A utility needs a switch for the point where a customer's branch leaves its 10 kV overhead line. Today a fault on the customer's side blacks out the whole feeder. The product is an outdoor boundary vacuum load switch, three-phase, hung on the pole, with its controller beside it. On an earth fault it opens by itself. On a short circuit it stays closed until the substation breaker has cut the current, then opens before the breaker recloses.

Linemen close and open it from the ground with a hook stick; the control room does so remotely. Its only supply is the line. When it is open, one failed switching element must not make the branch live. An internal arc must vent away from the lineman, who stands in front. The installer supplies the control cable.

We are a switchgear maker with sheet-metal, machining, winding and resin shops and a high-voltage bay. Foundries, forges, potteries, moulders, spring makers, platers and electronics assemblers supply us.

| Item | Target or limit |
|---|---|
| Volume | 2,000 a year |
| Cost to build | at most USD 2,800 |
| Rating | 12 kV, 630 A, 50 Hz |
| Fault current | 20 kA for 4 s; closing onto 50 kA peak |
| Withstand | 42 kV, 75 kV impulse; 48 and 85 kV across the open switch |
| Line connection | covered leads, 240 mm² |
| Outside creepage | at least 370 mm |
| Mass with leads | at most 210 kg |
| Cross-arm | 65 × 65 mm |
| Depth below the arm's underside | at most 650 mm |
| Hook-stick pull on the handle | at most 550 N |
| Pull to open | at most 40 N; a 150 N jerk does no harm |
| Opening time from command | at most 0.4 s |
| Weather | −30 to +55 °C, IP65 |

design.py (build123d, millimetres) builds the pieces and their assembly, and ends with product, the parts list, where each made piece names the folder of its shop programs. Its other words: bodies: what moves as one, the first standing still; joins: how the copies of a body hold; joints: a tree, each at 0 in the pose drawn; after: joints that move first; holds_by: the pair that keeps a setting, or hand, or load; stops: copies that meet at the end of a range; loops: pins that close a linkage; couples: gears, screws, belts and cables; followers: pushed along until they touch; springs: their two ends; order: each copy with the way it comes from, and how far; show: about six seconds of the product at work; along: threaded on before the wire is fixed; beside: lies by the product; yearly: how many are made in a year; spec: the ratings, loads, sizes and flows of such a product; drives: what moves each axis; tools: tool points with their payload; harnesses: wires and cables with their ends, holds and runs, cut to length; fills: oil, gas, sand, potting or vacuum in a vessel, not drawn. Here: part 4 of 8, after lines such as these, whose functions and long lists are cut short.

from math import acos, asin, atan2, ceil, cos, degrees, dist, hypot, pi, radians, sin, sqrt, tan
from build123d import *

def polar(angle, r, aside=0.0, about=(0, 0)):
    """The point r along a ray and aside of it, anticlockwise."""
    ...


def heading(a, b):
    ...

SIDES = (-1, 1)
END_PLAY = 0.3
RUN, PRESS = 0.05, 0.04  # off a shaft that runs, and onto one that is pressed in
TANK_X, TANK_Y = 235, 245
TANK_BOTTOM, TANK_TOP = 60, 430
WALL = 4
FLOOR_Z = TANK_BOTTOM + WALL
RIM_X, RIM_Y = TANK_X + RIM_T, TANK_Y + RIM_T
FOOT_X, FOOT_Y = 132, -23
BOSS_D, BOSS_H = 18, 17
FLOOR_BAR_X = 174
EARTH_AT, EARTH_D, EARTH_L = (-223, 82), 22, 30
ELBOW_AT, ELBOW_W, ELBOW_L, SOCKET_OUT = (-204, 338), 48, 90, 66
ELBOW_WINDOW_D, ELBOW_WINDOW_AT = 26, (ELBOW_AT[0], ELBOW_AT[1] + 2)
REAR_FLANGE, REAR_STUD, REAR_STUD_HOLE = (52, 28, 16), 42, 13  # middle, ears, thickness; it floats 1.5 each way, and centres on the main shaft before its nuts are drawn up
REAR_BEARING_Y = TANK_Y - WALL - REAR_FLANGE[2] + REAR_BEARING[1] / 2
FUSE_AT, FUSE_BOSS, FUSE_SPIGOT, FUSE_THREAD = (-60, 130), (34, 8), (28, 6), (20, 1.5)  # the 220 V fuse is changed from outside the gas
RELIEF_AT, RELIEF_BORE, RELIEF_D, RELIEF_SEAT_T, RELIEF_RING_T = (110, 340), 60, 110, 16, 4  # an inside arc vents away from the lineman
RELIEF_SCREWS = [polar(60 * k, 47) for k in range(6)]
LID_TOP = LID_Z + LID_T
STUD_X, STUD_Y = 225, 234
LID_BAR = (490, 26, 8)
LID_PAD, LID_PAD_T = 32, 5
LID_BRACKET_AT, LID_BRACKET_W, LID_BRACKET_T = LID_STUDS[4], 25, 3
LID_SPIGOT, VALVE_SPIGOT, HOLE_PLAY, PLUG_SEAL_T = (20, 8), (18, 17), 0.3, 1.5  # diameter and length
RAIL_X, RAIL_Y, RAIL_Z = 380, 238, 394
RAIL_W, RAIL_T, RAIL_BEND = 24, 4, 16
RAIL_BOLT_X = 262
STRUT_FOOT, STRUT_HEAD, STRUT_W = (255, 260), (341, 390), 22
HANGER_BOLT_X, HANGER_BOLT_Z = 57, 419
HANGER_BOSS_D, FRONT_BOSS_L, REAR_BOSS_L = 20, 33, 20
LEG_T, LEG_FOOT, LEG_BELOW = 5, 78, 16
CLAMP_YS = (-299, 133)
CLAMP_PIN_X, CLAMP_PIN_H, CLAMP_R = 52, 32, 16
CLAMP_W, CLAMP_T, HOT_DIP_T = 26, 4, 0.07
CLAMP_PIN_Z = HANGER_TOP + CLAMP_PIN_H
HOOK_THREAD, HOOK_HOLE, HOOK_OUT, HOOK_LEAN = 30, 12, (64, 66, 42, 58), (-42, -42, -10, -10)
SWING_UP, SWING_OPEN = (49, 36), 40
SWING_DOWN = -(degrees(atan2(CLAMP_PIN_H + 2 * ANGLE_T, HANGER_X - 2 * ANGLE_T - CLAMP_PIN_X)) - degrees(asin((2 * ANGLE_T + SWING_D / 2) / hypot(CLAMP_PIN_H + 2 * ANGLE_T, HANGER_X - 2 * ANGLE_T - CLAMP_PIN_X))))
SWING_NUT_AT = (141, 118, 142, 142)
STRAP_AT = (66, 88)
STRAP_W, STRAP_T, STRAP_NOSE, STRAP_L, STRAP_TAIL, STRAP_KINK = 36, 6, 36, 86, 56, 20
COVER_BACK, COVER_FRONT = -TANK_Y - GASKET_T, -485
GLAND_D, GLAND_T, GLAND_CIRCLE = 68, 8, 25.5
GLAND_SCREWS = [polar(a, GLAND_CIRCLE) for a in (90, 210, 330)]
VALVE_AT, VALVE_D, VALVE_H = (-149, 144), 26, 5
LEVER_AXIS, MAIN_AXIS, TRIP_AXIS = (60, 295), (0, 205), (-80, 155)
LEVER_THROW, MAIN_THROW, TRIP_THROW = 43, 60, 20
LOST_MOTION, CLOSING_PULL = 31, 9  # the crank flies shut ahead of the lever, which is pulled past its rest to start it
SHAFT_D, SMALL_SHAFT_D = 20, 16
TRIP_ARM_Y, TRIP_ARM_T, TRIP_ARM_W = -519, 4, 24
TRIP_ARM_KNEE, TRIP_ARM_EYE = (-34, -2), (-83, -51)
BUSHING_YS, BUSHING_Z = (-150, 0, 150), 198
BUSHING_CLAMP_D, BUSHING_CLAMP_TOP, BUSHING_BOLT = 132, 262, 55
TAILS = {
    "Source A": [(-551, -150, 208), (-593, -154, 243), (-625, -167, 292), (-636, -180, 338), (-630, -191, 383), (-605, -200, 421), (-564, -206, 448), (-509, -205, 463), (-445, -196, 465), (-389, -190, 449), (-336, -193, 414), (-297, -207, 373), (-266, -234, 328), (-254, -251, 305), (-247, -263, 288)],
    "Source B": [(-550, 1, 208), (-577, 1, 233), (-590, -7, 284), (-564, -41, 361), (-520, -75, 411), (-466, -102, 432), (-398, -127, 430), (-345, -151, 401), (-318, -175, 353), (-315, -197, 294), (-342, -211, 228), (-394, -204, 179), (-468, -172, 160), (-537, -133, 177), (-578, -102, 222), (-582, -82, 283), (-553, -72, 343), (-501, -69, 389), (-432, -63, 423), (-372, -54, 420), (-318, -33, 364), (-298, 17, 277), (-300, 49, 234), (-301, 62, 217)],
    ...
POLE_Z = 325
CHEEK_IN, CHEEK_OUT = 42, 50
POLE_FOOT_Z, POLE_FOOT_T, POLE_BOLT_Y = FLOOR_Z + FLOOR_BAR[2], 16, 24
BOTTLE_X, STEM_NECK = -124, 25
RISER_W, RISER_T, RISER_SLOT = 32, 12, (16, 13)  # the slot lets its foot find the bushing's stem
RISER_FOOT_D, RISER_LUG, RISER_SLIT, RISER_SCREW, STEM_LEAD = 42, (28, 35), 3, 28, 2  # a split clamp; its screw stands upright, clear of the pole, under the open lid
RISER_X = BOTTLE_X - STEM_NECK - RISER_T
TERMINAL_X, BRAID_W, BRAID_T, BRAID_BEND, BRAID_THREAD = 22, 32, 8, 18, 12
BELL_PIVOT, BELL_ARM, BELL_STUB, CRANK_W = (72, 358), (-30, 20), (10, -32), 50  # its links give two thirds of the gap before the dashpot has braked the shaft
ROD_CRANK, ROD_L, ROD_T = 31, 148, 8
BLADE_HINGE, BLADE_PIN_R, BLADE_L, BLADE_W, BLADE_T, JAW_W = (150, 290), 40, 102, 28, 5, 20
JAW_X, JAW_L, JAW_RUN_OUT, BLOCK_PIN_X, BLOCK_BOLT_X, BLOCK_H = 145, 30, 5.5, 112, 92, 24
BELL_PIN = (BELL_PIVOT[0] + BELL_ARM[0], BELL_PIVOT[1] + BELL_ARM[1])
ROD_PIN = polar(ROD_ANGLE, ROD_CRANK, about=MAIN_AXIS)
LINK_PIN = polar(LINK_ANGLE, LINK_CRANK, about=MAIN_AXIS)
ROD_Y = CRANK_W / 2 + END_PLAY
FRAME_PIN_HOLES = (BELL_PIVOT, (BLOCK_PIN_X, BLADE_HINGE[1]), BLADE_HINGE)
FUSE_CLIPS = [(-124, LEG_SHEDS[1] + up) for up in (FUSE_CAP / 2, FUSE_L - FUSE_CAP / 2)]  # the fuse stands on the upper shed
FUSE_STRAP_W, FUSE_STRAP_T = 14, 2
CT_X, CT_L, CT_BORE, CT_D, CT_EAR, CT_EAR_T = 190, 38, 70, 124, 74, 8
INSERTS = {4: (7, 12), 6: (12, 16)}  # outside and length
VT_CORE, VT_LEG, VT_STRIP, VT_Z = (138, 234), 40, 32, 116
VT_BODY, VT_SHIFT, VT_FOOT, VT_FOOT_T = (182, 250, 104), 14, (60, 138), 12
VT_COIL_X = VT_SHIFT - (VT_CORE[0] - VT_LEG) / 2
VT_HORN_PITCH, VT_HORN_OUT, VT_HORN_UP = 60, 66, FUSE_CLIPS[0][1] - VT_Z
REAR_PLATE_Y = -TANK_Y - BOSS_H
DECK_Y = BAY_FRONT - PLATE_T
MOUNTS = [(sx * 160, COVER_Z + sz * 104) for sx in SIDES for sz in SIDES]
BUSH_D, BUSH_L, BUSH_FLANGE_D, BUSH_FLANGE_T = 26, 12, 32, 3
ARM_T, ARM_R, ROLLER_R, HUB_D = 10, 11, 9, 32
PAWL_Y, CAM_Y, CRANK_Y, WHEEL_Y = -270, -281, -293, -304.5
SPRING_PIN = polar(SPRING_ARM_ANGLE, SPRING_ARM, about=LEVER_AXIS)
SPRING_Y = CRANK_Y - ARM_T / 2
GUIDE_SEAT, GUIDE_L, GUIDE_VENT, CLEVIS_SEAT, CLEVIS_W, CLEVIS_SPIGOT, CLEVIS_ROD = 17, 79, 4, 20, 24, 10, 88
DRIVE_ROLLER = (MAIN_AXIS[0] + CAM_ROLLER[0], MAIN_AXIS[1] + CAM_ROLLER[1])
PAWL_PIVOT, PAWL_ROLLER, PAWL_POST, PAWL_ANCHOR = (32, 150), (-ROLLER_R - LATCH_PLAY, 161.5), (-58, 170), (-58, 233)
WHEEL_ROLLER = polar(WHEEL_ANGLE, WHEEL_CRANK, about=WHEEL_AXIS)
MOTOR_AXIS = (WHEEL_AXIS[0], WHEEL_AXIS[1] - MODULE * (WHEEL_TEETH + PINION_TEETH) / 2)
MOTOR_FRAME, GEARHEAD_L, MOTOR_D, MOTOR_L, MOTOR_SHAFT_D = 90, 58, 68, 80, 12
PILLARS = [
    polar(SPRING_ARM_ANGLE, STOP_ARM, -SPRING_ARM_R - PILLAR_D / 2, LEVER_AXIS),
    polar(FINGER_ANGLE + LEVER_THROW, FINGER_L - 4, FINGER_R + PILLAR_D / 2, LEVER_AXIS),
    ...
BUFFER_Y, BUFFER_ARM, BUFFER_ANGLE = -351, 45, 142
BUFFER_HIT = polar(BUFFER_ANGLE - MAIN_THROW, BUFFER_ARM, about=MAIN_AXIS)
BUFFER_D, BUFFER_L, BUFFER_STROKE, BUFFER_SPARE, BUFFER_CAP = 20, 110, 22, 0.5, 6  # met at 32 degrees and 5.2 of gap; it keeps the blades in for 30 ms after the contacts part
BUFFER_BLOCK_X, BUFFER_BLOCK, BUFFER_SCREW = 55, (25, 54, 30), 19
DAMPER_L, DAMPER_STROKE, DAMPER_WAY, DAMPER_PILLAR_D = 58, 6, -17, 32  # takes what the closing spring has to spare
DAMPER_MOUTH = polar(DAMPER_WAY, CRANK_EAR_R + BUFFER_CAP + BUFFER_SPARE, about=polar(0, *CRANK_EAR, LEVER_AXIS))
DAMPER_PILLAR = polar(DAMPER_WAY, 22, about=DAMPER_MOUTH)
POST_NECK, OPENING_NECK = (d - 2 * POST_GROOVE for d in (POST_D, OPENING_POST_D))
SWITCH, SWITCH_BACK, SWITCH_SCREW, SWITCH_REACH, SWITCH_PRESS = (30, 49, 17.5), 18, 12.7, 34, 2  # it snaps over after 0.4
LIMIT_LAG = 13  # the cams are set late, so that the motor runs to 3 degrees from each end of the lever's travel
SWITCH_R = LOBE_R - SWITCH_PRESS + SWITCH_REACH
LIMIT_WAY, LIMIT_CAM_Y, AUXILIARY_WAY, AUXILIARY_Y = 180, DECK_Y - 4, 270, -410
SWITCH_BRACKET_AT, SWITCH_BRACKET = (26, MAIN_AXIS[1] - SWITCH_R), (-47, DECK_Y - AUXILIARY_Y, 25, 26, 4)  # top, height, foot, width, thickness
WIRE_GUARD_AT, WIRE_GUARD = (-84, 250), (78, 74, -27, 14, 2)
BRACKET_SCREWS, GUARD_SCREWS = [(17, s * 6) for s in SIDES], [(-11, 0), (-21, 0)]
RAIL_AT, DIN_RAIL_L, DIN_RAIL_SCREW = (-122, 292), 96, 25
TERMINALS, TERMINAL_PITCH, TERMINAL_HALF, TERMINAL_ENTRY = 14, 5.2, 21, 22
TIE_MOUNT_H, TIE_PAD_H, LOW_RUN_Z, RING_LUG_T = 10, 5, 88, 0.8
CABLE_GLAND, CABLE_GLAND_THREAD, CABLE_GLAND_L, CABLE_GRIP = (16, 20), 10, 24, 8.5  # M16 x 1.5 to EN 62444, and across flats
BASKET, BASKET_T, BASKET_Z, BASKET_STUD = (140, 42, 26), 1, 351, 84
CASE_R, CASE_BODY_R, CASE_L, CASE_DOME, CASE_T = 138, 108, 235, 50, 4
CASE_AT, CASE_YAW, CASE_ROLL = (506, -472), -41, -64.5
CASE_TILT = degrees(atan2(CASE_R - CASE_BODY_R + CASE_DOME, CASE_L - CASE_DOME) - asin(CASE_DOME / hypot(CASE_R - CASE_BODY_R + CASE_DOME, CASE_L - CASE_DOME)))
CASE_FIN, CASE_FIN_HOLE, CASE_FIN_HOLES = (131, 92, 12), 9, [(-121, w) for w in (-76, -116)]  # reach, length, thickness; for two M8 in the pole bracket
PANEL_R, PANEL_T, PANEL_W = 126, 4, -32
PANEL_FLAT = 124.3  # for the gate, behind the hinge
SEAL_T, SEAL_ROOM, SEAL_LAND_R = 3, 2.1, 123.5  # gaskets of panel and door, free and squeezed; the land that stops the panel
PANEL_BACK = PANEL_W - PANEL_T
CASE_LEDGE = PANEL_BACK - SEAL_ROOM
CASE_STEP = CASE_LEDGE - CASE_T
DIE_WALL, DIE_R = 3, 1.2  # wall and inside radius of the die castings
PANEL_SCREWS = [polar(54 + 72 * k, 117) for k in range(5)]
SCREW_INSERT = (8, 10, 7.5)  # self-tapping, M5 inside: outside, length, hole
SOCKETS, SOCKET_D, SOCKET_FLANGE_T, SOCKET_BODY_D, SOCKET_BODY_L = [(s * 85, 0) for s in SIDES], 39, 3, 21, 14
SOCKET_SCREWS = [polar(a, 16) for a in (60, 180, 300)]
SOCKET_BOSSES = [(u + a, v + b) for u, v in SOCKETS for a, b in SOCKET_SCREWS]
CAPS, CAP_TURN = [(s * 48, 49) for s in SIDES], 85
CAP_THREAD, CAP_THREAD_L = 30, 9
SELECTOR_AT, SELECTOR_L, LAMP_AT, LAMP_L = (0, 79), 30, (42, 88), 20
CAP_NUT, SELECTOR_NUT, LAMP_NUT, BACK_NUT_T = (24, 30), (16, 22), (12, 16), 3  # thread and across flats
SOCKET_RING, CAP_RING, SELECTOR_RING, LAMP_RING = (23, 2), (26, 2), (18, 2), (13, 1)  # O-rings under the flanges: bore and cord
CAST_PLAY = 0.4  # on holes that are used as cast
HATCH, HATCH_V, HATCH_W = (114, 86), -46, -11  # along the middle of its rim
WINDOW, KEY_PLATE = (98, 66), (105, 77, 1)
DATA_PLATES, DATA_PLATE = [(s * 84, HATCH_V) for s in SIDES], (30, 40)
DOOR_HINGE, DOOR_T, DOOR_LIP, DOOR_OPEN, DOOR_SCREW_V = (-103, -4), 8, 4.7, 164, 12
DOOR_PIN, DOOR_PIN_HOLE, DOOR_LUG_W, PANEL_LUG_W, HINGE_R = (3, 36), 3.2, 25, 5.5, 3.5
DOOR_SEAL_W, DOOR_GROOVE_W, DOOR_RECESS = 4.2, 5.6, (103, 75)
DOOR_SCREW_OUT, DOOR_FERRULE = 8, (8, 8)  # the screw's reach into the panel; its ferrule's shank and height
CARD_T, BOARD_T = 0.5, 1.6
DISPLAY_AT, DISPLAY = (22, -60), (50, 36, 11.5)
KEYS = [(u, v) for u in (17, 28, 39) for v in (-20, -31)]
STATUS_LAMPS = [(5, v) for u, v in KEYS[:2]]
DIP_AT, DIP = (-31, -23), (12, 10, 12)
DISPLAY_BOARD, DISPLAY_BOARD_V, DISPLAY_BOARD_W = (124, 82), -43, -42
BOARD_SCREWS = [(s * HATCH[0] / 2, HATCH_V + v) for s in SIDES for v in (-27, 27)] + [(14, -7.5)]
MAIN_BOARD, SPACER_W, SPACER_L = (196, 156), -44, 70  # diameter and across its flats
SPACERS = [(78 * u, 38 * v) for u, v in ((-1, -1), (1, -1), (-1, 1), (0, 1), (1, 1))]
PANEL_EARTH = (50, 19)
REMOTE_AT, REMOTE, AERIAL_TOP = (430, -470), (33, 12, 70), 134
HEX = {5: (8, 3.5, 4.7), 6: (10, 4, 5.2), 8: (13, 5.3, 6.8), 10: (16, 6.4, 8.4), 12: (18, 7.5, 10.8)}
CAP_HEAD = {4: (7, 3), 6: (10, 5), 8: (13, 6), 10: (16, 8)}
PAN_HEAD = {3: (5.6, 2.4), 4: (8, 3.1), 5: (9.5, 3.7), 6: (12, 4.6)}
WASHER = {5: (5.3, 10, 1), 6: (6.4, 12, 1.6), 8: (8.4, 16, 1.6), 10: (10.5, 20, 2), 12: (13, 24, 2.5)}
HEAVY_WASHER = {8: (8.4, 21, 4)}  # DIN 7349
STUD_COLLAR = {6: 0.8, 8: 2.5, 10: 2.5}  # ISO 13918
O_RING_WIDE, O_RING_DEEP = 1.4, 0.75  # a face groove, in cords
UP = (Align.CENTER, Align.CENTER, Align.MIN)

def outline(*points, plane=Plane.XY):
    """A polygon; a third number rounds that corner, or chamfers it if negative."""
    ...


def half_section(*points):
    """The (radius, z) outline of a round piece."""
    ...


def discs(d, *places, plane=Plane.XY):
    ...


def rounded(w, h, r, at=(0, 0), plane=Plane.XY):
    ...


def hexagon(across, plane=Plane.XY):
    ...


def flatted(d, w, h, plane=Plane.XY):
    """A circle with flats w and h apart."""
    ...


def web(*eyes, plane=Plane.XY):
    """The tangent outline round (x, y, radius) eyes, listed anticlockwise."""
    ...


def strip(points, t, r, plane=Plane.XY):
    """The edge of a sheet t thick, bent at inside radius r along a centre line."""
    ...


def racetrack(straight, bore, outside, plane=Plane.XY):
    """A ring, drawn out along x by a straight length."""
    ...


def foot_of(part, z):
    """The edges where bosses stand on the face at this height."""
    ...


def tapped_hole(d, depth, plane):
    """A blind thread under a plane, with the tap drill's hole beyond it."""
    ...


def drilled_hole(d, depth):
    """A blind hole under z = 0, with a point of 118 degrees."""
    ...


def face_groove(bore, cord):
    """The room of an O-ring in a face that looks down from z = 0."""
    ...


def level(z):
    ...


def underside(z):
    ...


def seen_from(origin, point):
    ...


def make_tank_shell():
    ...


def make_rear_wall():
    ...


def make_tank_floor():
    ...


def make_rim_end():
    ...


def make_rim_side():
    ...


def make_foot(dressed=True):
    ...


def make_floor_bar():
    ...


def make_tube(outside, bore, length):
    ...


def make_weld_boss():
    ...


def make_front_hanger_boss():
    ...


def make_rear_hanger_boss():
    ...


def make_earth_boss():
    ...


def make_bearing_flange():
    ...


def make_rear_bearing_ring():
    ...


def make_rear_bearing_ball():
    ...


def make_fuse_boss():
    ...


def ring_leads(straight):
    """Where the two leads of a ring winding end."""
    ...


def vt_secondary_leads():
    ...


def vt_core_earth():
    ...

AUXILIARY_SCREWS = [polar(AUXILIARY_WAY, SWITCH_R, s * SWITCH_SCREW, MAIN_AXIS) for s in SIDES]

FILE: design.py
def make_switch_case():
    """Its screws stand on the y axis, and the plunger points along -x."""
    deep, long, thick = SWITCH
    nose = Plane((SWITCH_BACK - deep - 6, 0, thick / 2), z_dir=(1, 0, 0))
    with BuildPart() as case:
        extrude(rounded(deep, long, 3, (SWITCH_BACK - deep / 2, 0)), thick)
        extrude(discs(12, plane=nose), 6)
        extrude(discs(8.1, plane=nose), 14, mode=Mode.SUBTRACT)
        extrude(discs(4.3, *[(0, s * SWITCH_SCREW) for s in SIDES]), thick, mode=Mode.SUBTRACT)
    return case.part


def make_switch_plunger():
    roller = 6.35
    with BuildPart() as plunger:
        with Locations((roller - SWITCH_REACH, 0, SWITCH[2] / 2)):
            Cylinder(roller, 4)
        extrude(discs(8, (0, SWITCH[2] / 2), plane=Plane.YZ.offset(3 - SWITCH_REACH)), 23)
    return plunger.part


def make_z_bracket(top, height, foot, width, t, holes):
    """Its web stands on the origin."""
    with BuildPart() as bracket:
        extrude(strip([(top, height - t / 2), (0, height - t / 2), (0, t / 2), (foot, t / 2)], t, t, Plane.XZ), width / 2, both=True)
        ends = bracket.edges().filter_by(Axis.Z).group_by(Axis.X)
        fillet(ends[0] + ends[-1], 3)
        for d, places in holes:
            extrude(discs(d, *places), height, mode=Mode.SUBTRACT)
    return bracket.part


def make_switch_bracket():
    return make_z_bracket(*SWITCH_BRACKET, [(4.5, BRACKET_SCREWS), (4, [seen_from(SWITCH_BRACKET_AT, at) for at in AUXILIARY_SCREWS])])


def make_wire_guard():
    """Carries the wires across the opening spring."""
    return make_z_bracket(*WIRE_GUARD, [(4.5, GUARD_SCREWS)])


def make_din_rail():
    """EN 60715, 35 x 7.5."""
    with BuildPart() as rail:
        extrude(strip([(-17.5, 7), (-13, 7), (-13, 0.5), (13, 0.5), (13, 7), (17.5, 7)], 1, 0.8, Plane.YZ), DIN_RAIL_L / 2, both=True)
        with BuildSketch():
            with GridLocations(DIN_RAIL_SCREW, 0, 3, 1):
                SlotOverall(15, 5.3)
        extrude(amount=1, mode=Mode.SUBTRACT)
    return rail.part


def make_terminal_strip():
    half = [(17.7, 7.5), (17.7, 6.4), (16.5, 6.4), (17.7, 3.5), (TERMINAL_HALF, 3.5), (TERMINAL_HALF, 32, 2), (14, 46, 2)]
    with BuildPart() as terminals:
        extrude(outline(*half, *[(-y, *rest) for y, *rest in half[::-1]], plane=Plane.YZ), TERMINALS * TERMINAL_PITCH / 2 + 8, both=True)
        for plane, rows, d, depth in ((level(46), 2, 4, 10), *[(Plane((0, s * TERMINAL_HALF, TERMINAL_ENTRY), (1, 0, 0), (0, s, 0)), 1, 3.6, 8) for s in SIDES]):
            with BuildSketch(plane):
                with GridLocations(TERMINAL_PITCH, 19, TERMINALS, rows):
                    Circle(d / 2)
            extrude(amount=-depth, mode=Mode.SUBTRACT)
        with BuildSketch(level(46)):
            with GridLocations(TERMINAL_PITCH, 0, TERMINALS + 1, 1):
                Rectangle(0.4, 2 * TERMINAL_HALF)
        extrude(amount=-14, mode=Mode.SUBTRACT)
    return terminals.part


def make_grommet(hole, wall):
    """Pushed in from the front; its tapered lip springs out behind the wall."""
    r = hole / 2
    with BuildPart() as grommet:
        revolve(half_section((r - 2.5, -2.5, 0.8), (r - 0.5, -2.5), (r + 0.8, 0), (r, 0), (r, wall), (r + 2.5, wall), (r + 2.5, wall + 2, 1), (r - 2.5, wall + 2, 1)), Axis.Z)
    return grommet.part


def make_cable_gland():
    """Its cap is drawn up on the wires."""
    d, across = CABLE_GLAND
    with BuildPart() as gland:
        revolve(half_section((5.5, -CABLE_GLAND_THREAD), (d / 2, -CABLE_GLAND_THREAD), (d / 2, 16), (9.5, 16), (9.5, CABLE_GLAND_L, 4), (CABLE_GRIP / 2, CABLE_GLAND_L), (CABLE_GRIP / 2, 14), (5.5, 12)), Axis.Z)
        for z, height in ((0, 4), (8, 8)):
            with BuildSketch(level(z)):
                add(hexagon(across))
                Circle(d / 2, mode=Mode.SUBTRACT)
            extrude(amount=height)
    return gland.part


def make_tie_mount():
    """The wires lie along its bridge."""
    with BuildPart() as mount:
        extrude(strip([(-15, 0.5), (-7, 0.5), (-6, TIE_MOUNT_H - 0.5), (6, TIE_MOUNT_H - 0.5), (7, 0.5), (15, 0.5)], 1, 1, Plane.XZ), 4, both=True)
    return mount.part


def make_tie_pad():
    with BuildPart() as pad:
        extrude(rounded(20, 20, 2), 1)
        extrude(rounded(12, 8, 1), TIE_PAD_H)
        extrude(rounded(7, 2.5, 0.5, (0, 2.25), Plane.XZ), 4, both=True, mode=Mode.SUBTRACT)
    return pad.part


def make_desiccant_basket():
    """A perforated hat on the wall, with a folded floor."""
    (long, high, deep), t = BASKET, BASKET_T
    x, ear = (long - t) / 2, BASKET_STUD + 10
    with BuildPart() as basket:
        extrude(strip([(-ear, t / 2), (-x, t / 2), (-x, deep - t / 2), (x, deep - t / 2), (x, t / 2), (ear, t / 2)], t, t, Plane.XZ), high / 2, both=True)
        ends = basket.edges().filter_by(Axis.Z).group_by(Axis.X)
        fillet(ends[0] + ends[-1], 4)
        extrude(strip([(0, deep - t / 2), (-high / 2 - 3, deep - t / 2), (-high / 2 - 3, 2)], t, t, Plane.YZ), x - 5, both=True)
        with BuildSketch():
            with GridLocations(12, 12, 11, 3):
                Circle(3)
            with GridLocations(2 * BASKET_STUD, 0, 2, 1):
                Circle(4.25)
        extrude(amount=deep, mode=Mode.SUBTRACT)
    return basket.part


def make_desiccant_bag():
    long, high, deep = BASKET
    with BuildPart() as bag:
        Box(long - 2 * BASKET_T, high, deep - BASKET_T, align=UP)
        fillet(bag.edges(), 8)
    return bag.part

# Controller

PANEL_THREADS = (3, 6, SOCKET_BOSSES, level(PANEL_W)), (3, 5.2, BOARD_SCREWS, underside(DISPLAY_BOARD_W)), (4, 7.8, [*SPACERS, PANEL_EARTH], underside(SPACER_W))  # blind, to keep the rain out


def die_draft(depth, inside=False):
    """Degrees on an aluminium die casting, to the next half."""
    return ceil(2 * 57 / ((6 if inside else 12) * sqrt(abs(depth)))) / 2


def hatch_line(out, r, w=0):
    """The rectangle that lies so far outside the middle of the hatch's rim."""
    return rounded(HATCH[0] + 2 * out, HATCH[1] + 2 * out, r, (0, HATCH_V), level(w))


def gabled(out, w):
    """The outline of hatch and door, with the gable that carries the screw."""
    corner = 2.5
    u, v = HATCH[0] / 2 - corner, HATCH[1] / 2 - corner
    eyes = [(-u, HATCH_V + v, corner), (-u, HATCH_V - v, corner), (u, HATCH_V - v, corner), (u, HATCH_V + v, corner), (0, DOOR_SCREW_V, 8.5)]
    return web(*[(x, y, r + out) for x, y, r in eyes], plane=level(w))


def pocket(sketch, depth):
    """The room of a die's core, drafted and rounded at its end."""
    with BuildPart() as core:
        extrude(sketch, depth, taper=die_draft(depth, inside=True))
        fillet(core.edges().group_by(Axis.Z)[-1 if depth > 0 else 0], min(DIE_R, abs(depth) / 3))
    return core.part


def make_case_moulding():
    t, neck = CASE_T, CASE_BODY_R + CASE_T
    crown = CASE_BODY_R - t * CASE_DOME / (CASE_L + CASE_STEP - CASE_DOME)
    reach, length, thick = CASE_FIN
    inside = (CASE_R - t, 0, 1), (PANEL_R + 2, PANEL_BACK, 1.5), (SEAL_LAND_R + 0.2, PANEL_BACK), (SEAL_LAND_R, CASE_LEDGE, 0.5), (neck - t, CASE_LEDGE, 1), (crown - t, t - CASE_L, CASE_DOME - t), (0, t - CASE_L)
    deep = SCREW_INSERT[1] + 2
    with BuildPart() as boss:
        revolve(half_section((0, 1), (11, 1), (11, 0), (8.4, 0, 2), (8, -deep, 3), (0, -deep)), Axis.Z)
    with BuildPart() as fin:
        extrude(rounded(thick, reach - crown + thick, 3, (0, (thick - reach - crown) / 2), level(CASE_STEP + t / 2)), -length, taper=1)
        fillet(fin.edges().group_by(Axis.Z)[0], 1)
    with BuildPart() as case:
        revolve(half_section((0, 0), (0, -CASE_L), (crown, -CASE_L, CASE_DOME), (neck, CASE_STEP, 3), (PANEL_R + 1 + t, CASE_STEP, 2), (CASE_R, 0)), Axis.Z)
        add(fin.part)
        with Locations(*[(*at, CASE_STEP) for at in PANEL_SCREWS]):
            add(boss.part)
        revolve(half_section((0, 1), (CASE_R, 1), (CASE_R, 0), *inside), Axis.Z, mode=Mode.SUBTRACT)
        extrude(discs(SCREW_INSERT[2], *PANEL_SCREWS, plane=level(CASE_LEDGE)), -deep, taper=1, mode=Mode.SUBTRACT)
    return case.part


def make_controller_case():
    with BuildPart() as case:
        add(make_case_moulding())
        extrude(discs(CASE_FIN_HOLE, *CASE_FIN_HOLES, plane=Plane.YZ), CASE_FIN[2], both=True, mode=Mode.SUBTRACT)
    return case.part


def make_panel_gasket():
    with BuildPart() as gasket:
        extrude(racetrack(0, 2 * CASE_BODY_R + 3, 2 * SEAL_LAND_R - 1.4), SEAL_T)
        extrude(discs(5.5, *PANEL_SCREWS), SEAL_T, mode=Mode.SUBTRACT)
    return gasket.part


def make_panel_casting():
    hinge_v, hinge_w = DOOR_HINGE
    face, back, rise = level(PANEL_W), level(PANEL_BACK), HATCH_W - PANEL_W
    lug_h = hinge_w + HINGE_R - PANEL_W
    gable = [(52, -2, 3), (6.5, 17.5, 3), (6.5, 5.5, 5)]
    with BuildPart() as panel:
        with BuildSketch(face):
            Circle(PANEL_R)
            split(bisect_by=Plane.ZX.offset(-PANEL_FLAT))
        extrude(amount=-PANEL_T, taper=2)
        extrude(gabled(DIE_WALL / 2, HATCH_W), -rise, taper=-die_draft(rise))
        for s in SIDES:
            extrude(rounded(PANEL_LUG_W, 2 * HINGE_R, 2, (s * ((DOOR_LUG_W + PANEL_LUG_W) / 2 + 2 * END_PLAY), hinge_v), face.offset(lug_h)), -lug_h, taper=-die_draft(lug_h))
        fillet(panel.edges().group_by(Axis.Z)[-1], 1.5)
        for d, places, end in ((7, SOCKET_BOSSES, PANEL_BACK - 6), (7, BOARD_SCREWS, DISPLAY_BOARD_W), (9.5, [*SPACERS, PANEL_EARTH], SPACER_W)):
            extrude(discs(d, *places, plane=back), end - PANEL_BACK, taper=die_draft(end - PANEL_BACK))
        fillet(foot_of(panel.part, PANEL_W) + foot_of(panel.part, PANEL_BACK), DIE_R)
        add(pocket(hatch_line(-DIE_WALL / 2, 2.5, HATCH_W), -rise), mode=Mode.SUBTRACT)
        add(pocket(outline(*gable, *[(-u, v, r) for u, v, r in gable[::-1]], plane=back), HATCH_W - DIE_WALL - PANEL_BACK), mode=Mode.SUBTRACT)
        for core, depth in ((discs(6.5, (0, DOOR_SCREW_V), plane=level(HATCH_W)), -SCREW_INSERT[1] - 2), (rounded(9.5, 12, 3.5, (0, DOOR_SCREW_V + 1.5), back), 10.5)):
            add(pocket(core, depth), mode=Mode.SUBTRACT)
        holes = (5.5, PANEL_SCREWS), (SOCKET_BODY_D + CAST_PLAY, SOCKETS), (CAP_NUT[0] + CAST_PLAY, CAPS), (SELECTOR_NUT[0] + CAST_PLAY, [SELECTOR_AT]), (LAMP_NUT[0] + CAST_PLAY, [LAMP_AT])
        for opening in (rounded(*WINDOW, 2, (0, HATCH_V), face), *[discs(d, *places, plane=face) for d, places in holes]):
            extrude(opening, -PANEL_T, taper=-die_draft(PANEL_T, inside=True), mode=Mode.SUBTRACT)
    return panel.part


def make_controller_panel():
    with BuildPart() as panel:
        add(make_panel_casting())
        for d, depth, places, plane in PANEL_THREADS:
            with Locations(*places):
                add(tapped_hole(d, depth, plane), mode=Mode.SUBTRACT)
        with Locations((0, DOOR_SCREW_V, HATCH_W)):
            add(drilled_hole(SCREW_INSERT[2], SCREW_INSERT[1] + 0.5), mode=Mode.SUBTRACT)
        extrude(discs(DOOR_PIN[0], DOOR_HINGE, plane=Plane.YZ), DOOR_PIN[1], both=True, mode=Mode.SUBTRACT)
    return panel.part


def make_door_casting():
    """Drawn shut."""
    hinge_v, hinge_w = DOOR_HINGE
    inner, edge = level(HATCH_W), HATCH_V - HATCH[1] / 2 - DOOR_LIP
    gable, strap_t = [(7, 2), (47, 2), (7, 19.5)], 4.5
    with BuildPart() as door:
        extrude(gabled(DOOR_LIP, HATCH_W), DOOR_T, taper=die_draft(DOOR_T))
        fillet(door.edges().group_by(Axis.Z)[-1], 2)
        extrude(rounded(DOOR_LUG_W, 2 * HINGE_R, 2.5, (0, hinge_v), inner), hinge_w + HINGE_R - HATCH_W, taper=die_draft(DOOR_T))
        fillet(door.edges().group_by(Axis.Z)[-1], 2)
        add(pocket(rounded(DOOR_LUG_W - 2, edge - hinge_v + 3, 2, (0, (edge + hinge_v + 1) / 2), inner), strap_t))
        fillet(door.faces().filter_by(Plane.XY).sort_by_distance((0, edge - 3, HATCH_W + strap_t))[0].edges().filter_by(Axis.X), DIE_R / 2)
        add(pocket(hatch_line(DOOR_GROOVE_W / 2, 5.3, HATCH_W), SEAL_ROOM), mode=Mode.SUBTRACT)
        extrude(hatch_line(-DOOR_GROOVE_W / 2, 1, HATCH_W), SEAL_ROOM, taper=-die_draft(SEAL_ROOM, inside=True))
        fillet(foot_of(door.part, HATCH_W + SEAL_ROOM), SEAL_ROOM / 3)
        for hollow in (rounded(*DOOR_RECESS, 3, (0, HATCH_V), inner), *[outline(*[(s * u, v, 2.5) for u, v in gable[::s]], plane=inner) for s in SIDES]):
            add(pocket(hollow, DOOR_T - DIE_WALL), mode=Mode.SUBTRACT)
        extrude(discs(DOOR_FERRULE[0] - 0.6, (0, DOOR_SCREW_V), plane=inner), DOOR_T, taper=die_draft(DOOR_T, inside=True), mode=Mode.SUBTRACT)
    return door.part


def make_controller_door():
    with BuildPart() as door:
        add(make_door_casting())
        extrude(discs(DOOR_PIN_HOLE, DOOR_HINGE, plane=Plane.YZ), DOOR_LUG_W, both=True, mode=Mode.SUBTRACT)
        extrude(discs(DOOR_FERRULE[0], (0, DOOR_SCREW_V), plane=level(HATCH_W)), DOOR_T, mode=Mode.SUBTRACT)
    return door.part


def make_door_gasket():
    with BuildPart() as gasket:
        extrude(hatch_line(DOOR_SEAL_W / 2, 4.2), SEAL_T)
        extrude(hatch_line(-DOOR_SEAL_W / 2, 1), SEAL_T, mode=Mode.SUBTRACT)
    return gasket.part


def make_door_card():
    with BuildPart() as card:
        extrude(rounded(DOOR_RECESS[0] - 4, DOOR_RECESS[1] - 4, 2), CARD_T)
    return card.part


def make_data_plate():
    with BuildPart() as plate:
        extrude(rounded(*DATA_PLATE, 5), CARD_T)
    return plate.part


def make_key_plate():
    *size, t = KEY_PLATE
    with BuildPart() as plate:
        extrude(rounded(*size, 2, (0, HATCH_V)), t)
        for (w, h, _), at in ((DISPLAY, DISPLAY_AT), (DIP, DIP_AT)):
            extrude(rounded(w + 1, h + 1, 0.5, at), t, mode=Mode.SUBTRACT)
        extrude(discs(9, *KEYS), t, mode=Mode.SUBTRACT)
        extrude(discs(6, *STATUS_LAMPS), t, mode=Mode.SUBTRACT)
    return plate.part


def make_display_board():
    with BuildPart() as board:
        extrude(rounded(*DISPLAY_BOARD, 6, (0, DISPLAY_BOARD_V)), BOARD_T)
        extrude(discs(3.2, *BOARD_SCREWS), BOARD_T, mode=Mode.SUBTRACT)
    return board.part


def make_main_board():
    """Its parts face the dome, so its y is the controller's -v."""
    with BuildPart() as board:
        extrude(flatted(MAIN_BOARD[0], 2 * MAIN_BOARD[0], MAIN_BOARD[1]), BOARD_T)
        extrude(discs(4.3, *[(u, -v) for u, v in SPACERS]), BOARD_T, mode=Mode.SUBTRACT)
    return board.part


def make_display():
    w, h, height = DISPLAY
    with BuildPart() as display:
        Box(w, h, height, align=UP)
        extrude(rounded(w - 3, h - 3, 0.5, plane=level(height)), -0.5, mode=Mode.SUBTRACT)
    return display.part


def make_setting_switch():
    with BuildPart() as switch:
        Box(*DIP, align=UP)
        with Locations((0, 1, DIP[2])), GridLocations(2.54, 1, 4, 1):
            Box(1.4, 1.8, 1.2, align=UP)
    return switch.part


def make_key():
    with BuildPart() as key:
        Box(6, 6, 4, align=UP)
        revolve(half_section((0, 4), (1.75, 4), (1.75, 8), (4, 8), (4, 13.5, 1.5), (0, 13.5)), Axis.Z)
    return key.part


def make_status_lamp():
    with BuildPart() as lamp:
        revolve(half_section((0, 0), (2.9, 0), (2.9, 5.5), (2.5, 5.5), (2.5, 13, 2.4), (0, 13)), Axis.Z)
    return lamp.part


def make_panel_socket():
    r, t = SOCKET_BODY_D / 2, SOCKET_FLANGE_T
    with BuildPart() as socket:
        revolve(half_section((0, -SOCKET_BODY_L), (r, -SOCKET_BODY_L), (r, 0), (SOCKET_D / 2, 0), (SOCKET_D / 2, t), (12.5, t), (12.5, 17, 1.5), (4, 17), (4, 19, 1), (0, 19)), Axis.Z)
        extrude(discs(3.2, *SOCKET_SCREWS), t, mode=Mode.SUBTRACT)
        add(face_groove(*SOCKET_RING), mode=Mode.SUBTRACT)
    return socket.part


def make_capped_socket():
    r, t = CAP_NUT[0] / 2, SOCKET_FLANGE_T
    with BuildPart() as socket:
        revolve(half_section((0, -SOCKET_BODY_L), (r, -SOCKET_BODY_L), (r, 0), (20.5, 0), (20.5, t, 1), (0, t)), Axis.Z)
        extrude(discs(CAP_THREAD, plane=level(t)), CAP_THREAD_L)
        add(face_groove(*CAP_RING), mode=Mode.SUBTRACT)
    return socket.part


def make_socket_cap():
    with BuildPart() as cap:
        revolve(half_section((0, 0), (18, 0), (18, 13, 2), (0, 13)), Axis.Z)
        extrude(rounded(48, 8, 2), 10)
        extrude(discs(CAP_THREAD), CAP_THREAD_L + 1, mode=Mode.SUBTRACT)
    return cap.part


def make_selector_switch():
    with BuildPart() as switch:
        extrude(rounded(46, 46, 2), 3)
        extrude(discs(SELECTOR_NUT[0]), -SELECTOR_L)
        extrude(discs(6.06, plane=level(3)), -15, mode=Mode.SUBTRACT)
        add(face_groove(*SELECTOR_RING), mode=Mode.SUBTRACT)
    return switch.part


def make_selector_knob():
    with BuildPart() as knob:
        revolve(half_section((0, -12), (3, -12), (3, 3.3), (13, 3.3), (12, 11, 2), (0, 11)), Axis.Z)
        extrude(web((0, 5, 6), (0, -19, 4), plane=level(5)), 15)
    return knob.part


def make_alarm_lamp():
    with BuildPart() as lamp:
        revolve(half_section((0, -LAMP_L), (LAMP_NUT[0] / 2, -LAMP_L), (LAMP_NUT[0] / 2, 0), (8.5, 0), (8.5, 3, 1), (5, 3), (5, 8, 4), (0, 8)), Axis.Z)
        add(face_groove(*LAMP_RING), mode=Mode.SUBTRACT)
    return lamp.part


def make_back_nut(d, across):
    with BuildPart() as nut:
        extrude(hexagon(across), -BACK_NUT_T)
        extrude(discs(d), -BACK_NUT_T, mode=Mode.SUBTRACT)
    return nut.part


def make_screw_insert():
    with BuildPart() as insert:
        extrude(racetrack(0, 5, SCREW_INSERT[0]), -SCREW_INSERT[1])
    return insert.part


def make_screw_ferrule():
    """Its knurled shank fills the door, from the inner face at z = 0."""
    shank, height = DOOR_FERRULE
    with BuildPart() as ferrule:
        extrude(racetrack(0, 5.2, shank + PRESS), DOOR_T)
        extrude(racetrack(0, 5.2, 10, level(DOOR_T)), height)
    return ferrule.part


def make_thumb_screw():
    seat = DOOR_T + DOOR_FERRULE[1]
    with BuildPart() as screw:
        revolve(half_section((0, -DOOR_SCREW_OUT), (2.5, -DOOR_SCREW_OUT, -0.6), (2.5, seat), (6.5, seat), (6.5, seat + 8, 1), (0, seat + 8)), Axis.Z)
        with Locations((0, 0, seat + 8)):
            Box(13, 1.2, 4, mode=Mode.SUBTRACT)
    return screw.part


def make_board_spacer():
    with BuildPart() as spacer:
        extrude(hexagon(7), -SPACER_L)
        extrude(discs(4), 6)
        extrude(discs(4, plane=level(-SPACER_L)), 9, mode=Mode.SUBTRACT)
    return spacer.part


def make_remote_control():
    w, t, h = REMOTE
    with BuildPart() as remote:
        extrude(rounded(w, t, 3), h)
        extrude(discs(3, (-w / 2 + 7, 0)), AERIAL_TOP)
        for k in range(4):
            extrude(rounded(14, 5, 2, (4, 28 + 9 * k), Plane.XZ), t / 2 + 1)
    return remote.part


# Standard parts


def make_hex(d, height):
    across = HEX[d][0]
    with BuildPart() as head:
        extrude(hexagon(across), height)
        revolve(half_section((0, 0), (across / 2 - 0.1, 0), (across / 2 + height / 2, height / 2), (across / 2 - 0.1, height), (0, height)), Axis.Z, mode=Mode.INTERSECT)
    return head.part


def make_bolt(d, length):
    with BuildPart() as bolt:
        add(make_hex(d, HEX[d][1]))
        extrude(discs(d), -length)
    return bolt.part


def make_nut(d, insert=0.0):
    with BuildPart() as nut:
        add(make_hex(d, HEX[d][2]))
        if insert:
            extrude(discs(HEX[d][0] - 2), HEX[d][2] + insert)
        extrude(discs(d), 2 * d, mode=Mode.SUBTRACT)
    return nut.part


def make_cap_screw(d, length):
    with BuildPart() as screw:
        extrude(discs(CAP_HEAD[d][0]), d)
        extrude(discs(d), -length)
        extrude(hexagon(CAP_HEAD[d][1], level(d)), -0.55 * d, mode=Mode.SUBTRACT)
    return screw.part


def make_pan_screw(d, length):
    across, height = PAN_HEAD[d]
    with BuildPart() as screw:
        revolve(half_section((0, -length), (d / 2, -length), (d / 2, 0), (across / 2, 0), (across / 2, height, height / 2), (0, height)), Axis.Z)
        with Locations((0, 0, height)):
            Box(d, d / 5, height, mode=Mode.SUBTRACT)
            Box(d / 5, d, height, mode=Mode.SUBTRACT)
    return screw.part


def make_set_screw(d, length):
    with BuildPart() as screw:
        extrude(discs(d), -length)
        extrude(hexagon(d / 2), -d / 2, mode=Mode.SUBTRACT)
    return screw.part


def make_washer(d, sizes=WASHER):
    return make_tube(sizes[d][1], sizes[d][0], sizes[d][2])


def make_spring_pin(d, length):
    """ISO 8748, as it sits in its hole."""
    return make_tube(d + PRESS, d / 2, length)


def make_weld_stud(d, length):
    with BuildPart() as stud:
        extrude(discs(d), length)
        extrude(discs(1.25 * d), STUD_COLLAR[d])
    return stud.part


def make_e_clip(groove, outside, t):
    with BuildPart() as clip:
        extrude(racetrack(0, groove, outside), t)
        Box(outside, 0.8 * groove, t, align=(Align.MIN, Align.CENTER, Align.MIN), mode=Mode.SUBTRACT)
    return clip.part


def make_bush():
    """ISO 2795 flanged bush; the flange lies under z = 0."""
    with BuildPart() as bush:
        extrude(racetrack(0, SHAFT_D, BUSH_FLANGE_D), -BUSH_FLANGE_T)
        extrude(racetrack(0, SHAFT_D, BUSH_D), BUSH_L - BUSH_FLANGE_T)
    return bush.part


def make_o_ring(bore, cord):
    with BuildPart() as ring:
        Torus((bore + cord) / 2, cord / 2)
    return ring.part


# Places


def front(at, y, angle=0):
    """The piece's z points to the front, from (x, z) at depth y."""
    return Pos(at[0], y, at[1]) * Rot(90, 0, 0) * Rot(0, 0, angle)


def rearward(at, y):
    return Pos(at[0], y, at[1]) * Rot(-90, 0, 0)


def along_x(way, x, y, z):
    """The piece's z points along x, its y upward."""
    return Plane((x, y, z), (0, way, 0), (way, 0, 0)).location


def outward(side, x, y, z):
    return along_x(side, side * x, y, z)


def cross_pin(at, y, length, angle=0):
    return front(at, y, angle) * Rot(-90, 0, 0) * Pos(0, 0, -length / 2)


def spot(at, y):
    return [at[0], y, at[1]]


def copies(piece, places):
    return [place * piece for place in places]


def in_grooves(faces, bore, cord):
    return copies(make_o_ring(bore, cord), [face * Pos(0, 0, O_RING_DEEP * cord / 2) for face in faces])


def hooked(post, y, wire, neck=POST_NECK, way=90):
    """Where a spring's first hook lies in the groove of its post."""
    return Pos(*spot(post, y)) * Rot(0, 90 - way, 0) * Pos(0, 0, -(neck + wire) / 2)


def lid_seat(x, y):
    """The rear nuts sit on the bar, those at the front corners on pads, and one on the bracket."""
    return LID_TOP + (LID_BAR[2] if y == STUD_Y else LID_PAD_T if (abs(x), y) == (STUD_X, -STUD_Y) else LID_BRACKET_T if (x, y) == LID_BRACKET_AT else 0)


def tail_end(name):
    before, last = map(Vector, TAILS[name][-2:])
    return Plane(last, z_dir=last - before)


def strap_hole(k):
    return polar(SWING_UP[k], STRAP_AT[k], about=(-CLAMP_PIN_X, CLAMP_PIN_Z))


def strap_place(k):
    """The strap leans from its bolt onto the bracket's far corner."""
    hole, corner = strap_hole(k), (CLAMP_PIN_X, CLAMP_PIN_Z)
    return front(hole, CLAMP_YS[k], heading(hole, corner) + degrees(asin((CLAMP_R + STRAP_T / 2 + 2 * HOT_DIP_T) / dist(hole, corner)))) * Rot(-90, 0, 0)


def on_cheek(at, y, side, off=0.0):
    """The piece's z points away from a pole's cheek, toward +y if side is 1."""
    return (rearward if side > 0 else front)(at, y + side * (CHEEK_OUT + off))


def on_wall(wall, u, v, upright=False):
    """The piece's z points into the tank; its x lies level along the wall, or upright."""
    x, y = TANK_X - WALL, TANK_Y - WALL
    origin, along, inward = {"left": ((-x, u, v), (0, 1, 0), (1, 0, 0)), "right": ((x, u, v), (0, 1, 0), (-1, 0, 0)), "front": ((u, -y, v), (1, 0, 0), (0, 1, 0)), "rear": ((u, y, v), (1, 0, 0), (0, -1, 0)), "floor": ((u, v, FLOOR_Z), (1, 0, 0), (0, 0, 1))}[wall]
    return Plane(origin, (0, 0, 1) if upright else along, inward).location


FLIP = Rot(180, 0, 0)
BUSHINGS = [(s, y) for s in SIDES for y in BUSHING_YS]
BUSHING_BOLTS = [(s, y + u * BUSHING_BOLT, BUSHING_Z + v * BUSHING_BOLT) for s, y in BUSHINGS for u in SIDES for v in SIDES]
CT_BOLTS = [(1, y, BUSHING_Z + v * CT_EAR) for y in BUSHING_YS for v in SIDES] + [(-1, u * BUSHING_YS[2] / 2, BUSHING_Z + v * CT_EAR) for u in SIDES for v in SIDES]
CT_PLACES = [outward(1, CT_X + CT_L / 2, y, BUSHING_Z) for y in BUSHING_YS]
ZERO_SEQUENCE_PLACE = outward(-1, CT_X + CT_L / 2, 0, BUSHING_Z)
CORNERS = [(sx, sy) for sx in SIDES for sy in SIDES]
VT_COIL_PLACE = front((VT_COIL_X, VT_Z), 0)
CORE_EARTH_PLACE = Pos(0, 0, FLOOR_Z) * vt_core_earth().location
SECONDARY_TERMINALS = [place * end.location for place, ends in (*[(ct, ring_leads(0)) for ct in CT_PLACES], (ZERO_SEQUENCE_PLACE, ring_leads(2 * BUSHING_YS[2])), (VT_COIL_PLACE, vt_secondary_leads())) for end in ends]
# The faces that ring lugs lie on: the protectors' lugs on the ring transformers, and the VT's bare inserts
LUG_SEATS = [place * Pos(0, 0, INSERTS[4][1] + under) for place, under in zip((*SECONDARY_TERMINALS, CORE_EARTH_PLACE), [RING_LUG_T] * 8 + [0] * 3)]
SWINGS = [((s * CLAMP_PIN_X, CLAMP_PIN_Z), y, SWING_UP[k] if s < 0 else SWING_DOWN) for s in SIDES for k, y in enumerate(CLAMP_YS)]
SWING_NUTS = [front(*swing) * Pos(at, 0, 0) * Rot(0, 90, 0) for swing, at in zip(SWINGS, SWING_NUT_AT)]
HOOKS = [Plane((at[0], y - way * out, at[1]), (tan(radians(lean)), 0, -1), (0, way, 0)).location for (at, y, _), way, out, lean in zip(SWINGS, (1, -1, 1, -1), HOOK_OUT, HOOK_LEAN)]
SWING_WASHERS = [STRAP_AT[k] + 6.5 - SWING_NUT_AT[k] for k in (0, 1)] + [-WASHER[12][2]] * 2
HANGER_SEATS = [face((s * HANGER_BOLT_X, HANGER_BOLT_Z), y) for face, y in ((front, -RIM_Y - FRONT_BOSS_L - LEG_T), (rearward, RIM_Y + REAR_BOSS_L + LEG_T)) for s in SIDES]
RAIL_SEATS = [(front if sy < 0 else rearward)((sx * x, z), sy * y) for x, z, y in ((RAIL_BOLT_X, RAIL_Z, RAIL_Y), (*STRUT_FOOT, RAIL_Y + RAIL_T)) for sx, sy in CORNERS]
RISER_SEATS = [along_x(-1, RISER_X, y, POLE_Z) for y in BUSHING_YS]
RISERS = [along_x(1, RISER_X + RISER_T / 2, y, BUSHING_Z) * Rot(0, 0, 90) * Rot(180 * (y > 0), 0, 0) * Pos(0, 0, -RISER_T / 2) for y in BUSHING_YS]  # each lug points away from the fuse strap
RISER_CLAMP_SEATS = [riser * Pos(RISER_LUG[0] / 2, RISER_SCREW, RISER_T / 2) * Rot(0, 90, 0) for riser in RISERS]
BOTTLES = [along_x(1, BOTTLE_X, y, POLE_Z) for y in BUSHING_YS]
FRAME_PINS = [(at, y) for y in BUSHING_YS for at in FRAME_PIN_HOLES]
ROD_PINS = [(at, y) for y in BUSHING_YS for at in (BELL_PIN, ROD_PIN)]
CLIPPED = [(at, y, CHEEK_OUT) for at, y in FRAME_PINS] + [(at, y, ROD_Y + ROD_T) for at, y in ROD_PINS] + [(LINK_PIN, y, CRANK_W / 2) for y in BUSHING_YS] + [(SPRING_PIN, SPRING_Y, CLEVIS_W / 2)]
BRAID_ENDS = ((TERMINAL_X + BRAID_T / 2, POLE_Z), (BLOCK_BOLT_X, BLADE_HINGE[1] - BLOCK_H / 2))
REAR_STUDS = [on_wall("rear", MAIN_AXIS[0] + s * REAR_STUD, MAIN_AXIS[1]) for s in SIDES]
FUSE_PLACE = rearward(FUSE_AT, TANK_Y + FUSE_BOSS[1])
ROLLERS = [front(DRIVE_ROLLER, CAM_Y - ARM_T), front(PAWL_ROLLER, PAWL_Y - ARM_T), rearward(WHEEL_ROLLER, WHEEL_Y)]
POLE_SEATS = [Pos(sx * FLOOR_BAR_X, y + sy * POLE_BOLT_Y, POLE_FOOT_Z + POLE_FOOT_T) for y in BUSHING_YS for sx, sy in CORNERS]
BRAID_SEATS = [Pos(*spot(BRAID_ENDS[1], y)) * FLIP * Pos(0, 0, BRAID_T) for y in BUSHING_YS]
CT_SEATS = [outward(s, TANK_X - WALL - BOSS_H - CT_EAR_T, y, z) * FLIP for s, y, z in CT_BOLTS]
VT_SEATS = [Pos(sx * VT_FOOT[0], sy * VT_FOOT[1], FLOOR_Z + VT_FOOT_T) for sx, sy in CORNERS]
FUSED = [(BUSHING_YS[0], 1), (BUSHING_YS[2], -1)]
STRAP_SEATS = [along_x(-1, RISER_X - FUSE_STRAP_T, y, FUSE_CLIPS[1][1]) for y, side in FUSED] + [along_x(-1, VT_COIL_X - VT_HORN_OUT - FUSE_STRAP_T, s * VT_HORN_PITCH / 2, FUSE_CLIPS[0][1]) for s in SIDES]
# The four switches and their cams: lever pulled to close, lever at charged, contacts closed, contacts open
SWITCHES = [front(axis, y - k * SWITCH[2], way) * Pos(SWITCH_R, 0) for axis, y, way in ((LEVER_AXIS, DECK_Y, LIMIT_WAY), (MAIN_AXIS, AUXILIARY_Y, AUXILIARY_WAY)) for k in (0, 1)]
SWITCH_CAMS = [front(axis, y - k * SWITCH[2], way + turn) for axis, y, way, turns in ((LEVER_AXIS, LIMIT_CAM_Y, LIMIT_WAY, (CLOSING_PULL + LIMIT_LAG, -LEVER_THROW - LIMIT_LAG)), (MAIN_AXIS, AUXILIARY_Y, AUXILIARY_WAY, (0, MAIN_THROW))) for k, turn in enumerate(turns)]
PRESSED = [0, 0, SWITCH_PRESS, 0]
STRIP_PLACE = front(RAIL_AT, DECK_Y)
TANK_SOCKET_PLACE = Pos(*spot(ELBOW_AT, TANK_Y + SOCKET_OUT)) * FLIP * Pos(0, 0, ELBOW_W / 2)
RELIEF_PLACE, VALVE_PLACE = rearward(RELIEF_AT, TANK_Y), rearward(VALVE_AT, COVER_FRONT + VALVE_SPIGOT[1])
RELIEF_SEATS = [RELIEF_PLACE * Pos(*at, RELIEF_SEAT_T + RELIEF_RING_T) for at in RELIEF_SCREWS]
TIE_MOUNTS = [
    *[on_wall("left", y, ELBOW_WINDOW_AT[1]) for y in (160, 50, -60, -170)],
    on_wall("front", -170, ELBOW_WINDOW_AT[1]),
    *[on_wall("rear", ELBOW_WINDOW_AT[0] + 34, z, upright=True) for z in (270, 160)],
    *[on_wall("rear", x, LOW_RUN_Z) for x in (-90, 40, 170)],
    *[on_wall("right", y + beside, LOW_RUN_Z) for y in BUSHING_YS[::-1] for beside in (20, -30)],
    on_wall("front", 160, LOW_RUN_Z),
    on_wall("floor", 50, -200),
]
TIE_PAD_PLACE = Pos(MOTOR_AXIS[0], DECK_Y - GEARHEAD_L + 11, MOTOR_AXIS[1] + MOTOR_FRAME / 2) * Rot(0, 0, 90)
EARTH_STUDS = [on_wall("rear", -110, 290), on_wall("front", 85, 125)]
BASKET_PLACE = along_x(-1, TANK_X - WALL, 0, BASKET_Z)
BASKET_STUDS = [BASKET_PLACE * Pos(s * BASKET_STUD, 0) for s in SIDES]
BUFFER_PLACE = along_x(1, BUFFER_HIT[0] + ARM_R + BUFFER_CAP + BUFFER_SPARE, BUFFER_Y, BUFFER_HIT[1])
DAMPER_PLACE = front(DAMPER_MOUTH, SPRING_Y, DAMPER_WAY) * Rot(0, 90, 0)

BUFFER_SEATS = [front((BUFFER_BLOCK_X, BUFFER_HIT[1] + s * BUFFER_SCREW), DECK_Y - BUFFER_BLOCK[2]) for s in SIDES]
PILLAR_SEATS = [face(at, y) for face, y in ((rearward, REAR_PLATE_Y), (front, DECK_Y)) for at in (*PILLARS, DAMPER_PILLAR)]
BEARINGS = [on_cheek(MAIN_AXIS, BUSHING_YS[1], s) * FLIP for s in SIDES]
PINION_TURN = 90
GLANDS = (MAIN_AXIS, TRIP_AXIS)
GLAND_SEATS = [front(at, COVER_FRONT - GLAND_T) * Pos(*screw) for at in GLANDS for screw in GLAND_SCREWS]
RING_EYE = (TRIP_AXIS[0] + TRIP_ARM_EYE[0], TRIP_AXIS[1] + TRIP_ARM_EYE[1] - 2.4)
RING_Y = TRIP_ARM_Y - TRIP_ARM_T / 2
TAIL_ENDS = [tail_end(name) for name in TAILS]
CASE = Pos(*CASE_AT, CASE_R * cos(radians(CASE_TILT))) * Rot(0, 0, CASE_YAW) * Rot(90 - CASE_TILT, 0, 0) * Rot(0, 0, CASE_ROLL)
DOOR = CASE * Pos(0, *DOOR_HINGE) * Rot(DOOR_OPEN, 0, 0) * Pos(0, -DOOR_HINGE[0], -DOOR_HINGE[1])
MAIN_BOARD_W = SPACER_W - SPACER_L
PANEL_EARTH_SEAT = CASE * Pos(*PANEL_EARTH, SPACER_W) * FLIP

if __name__ == "__main__":
    assembly = Compound(
        children=[
            Pos(0, 0, FLOOR_Z) * make_tank_shell(),  # Tank shell-1
            front((0, FLOOR_Z), TANK_Y) * make_rear_wall(),  # Rear wall-1
            Pos(0, 0, TANK_BOTTOM) * make_tank_floor(),  # Tank floor-1
            *copies(make_rim_end(), [Rot(0, 0, a) * Pos(0, -RIM_Y, TANK_TOP) for a in (0, 180)]),  # Rim end
            *copies(make_rim_side(), [Rot(0, 0, a) * Pos(0, -RIM_X, TANK_TOP) for a in (270, 90)]),  # Rim side
            *copies(make_foot(), [Pos(0, FOOT_Y, 0) * Rot(0, 0, a) * Pos(FOOT_X, 0, 0) for a in (180, 0)]),  # Foot
            *copies(make_floor_bar(), [Pos(s * FLOOR_BAR_X, 0, FLOOR_Z) for s in SIDES]),  # Floor bar
            *copies(make_weld_boss(), [outward(s, TANK_X, y, z) for s, y, z in BUSHING_BOLTS] + [outward(s, TANK_X - WALL, y, z) * FLIP for s, y, z in CT_BOLTS] + [front(at, -TANK_Y) for at in MOUNTS]),  # Weld boss
            *copies(make_front_hanger_boss(), [front((s * HANGER_BOLT_X, HANGER_BOLT_Z), -RIM_Y) for s in SIDES]),  # Front hanger boss
            *copies(make_rear_hanger_boss(), [rearward((s * HANGER_BOLT_X, HANGER_BOLT_Z), RIM_Y) for s in SIDES]),  # Rear hanger boss
            outward(-1, TANK_X, *EARTH_AT) * make_earth_boss(),  # Earth boss-1
            outward(-1, TANK_X + EARTH_L + WASHER[12][2], *EARTH_AT) * make_bolt(12, 20),  # Earth bolt-1
            *copies(make_weld_stud(8, 35), REAR_STUDS),  # Bearing stud
            front(MAIN_AXIS, TANK_Y - WALL) * make_bearing_flange(),  # Bearing flange-1
            front(MAIN_AXIS, REAR_BEARING_Y) * make_rear_bearing_ring(),  # Rear bearing ring-1
            front(MAIN_AXIS, REAR_BEARING_Y) * make_rear_bearing_ball(),  # Rear bearing ball-1
            *copies(make_washer(8, HEAVY_WASHER), [stud * Pos(0, 0, REAR_FLANGE[2]) for stud in REAR_STUDS]),  # Bearing washer
            *copies(make_nut(8, 2.4), [stud * Pos(0, 0, REAR_FLANGE[2] + HEAVY_WASHER[8][2]) for stud in REAR_STUDS]),  # Bearing nut
            rearward(FUSE_AT, TANK_Y) * make_fuse_boss(),  # Fuse boss-1
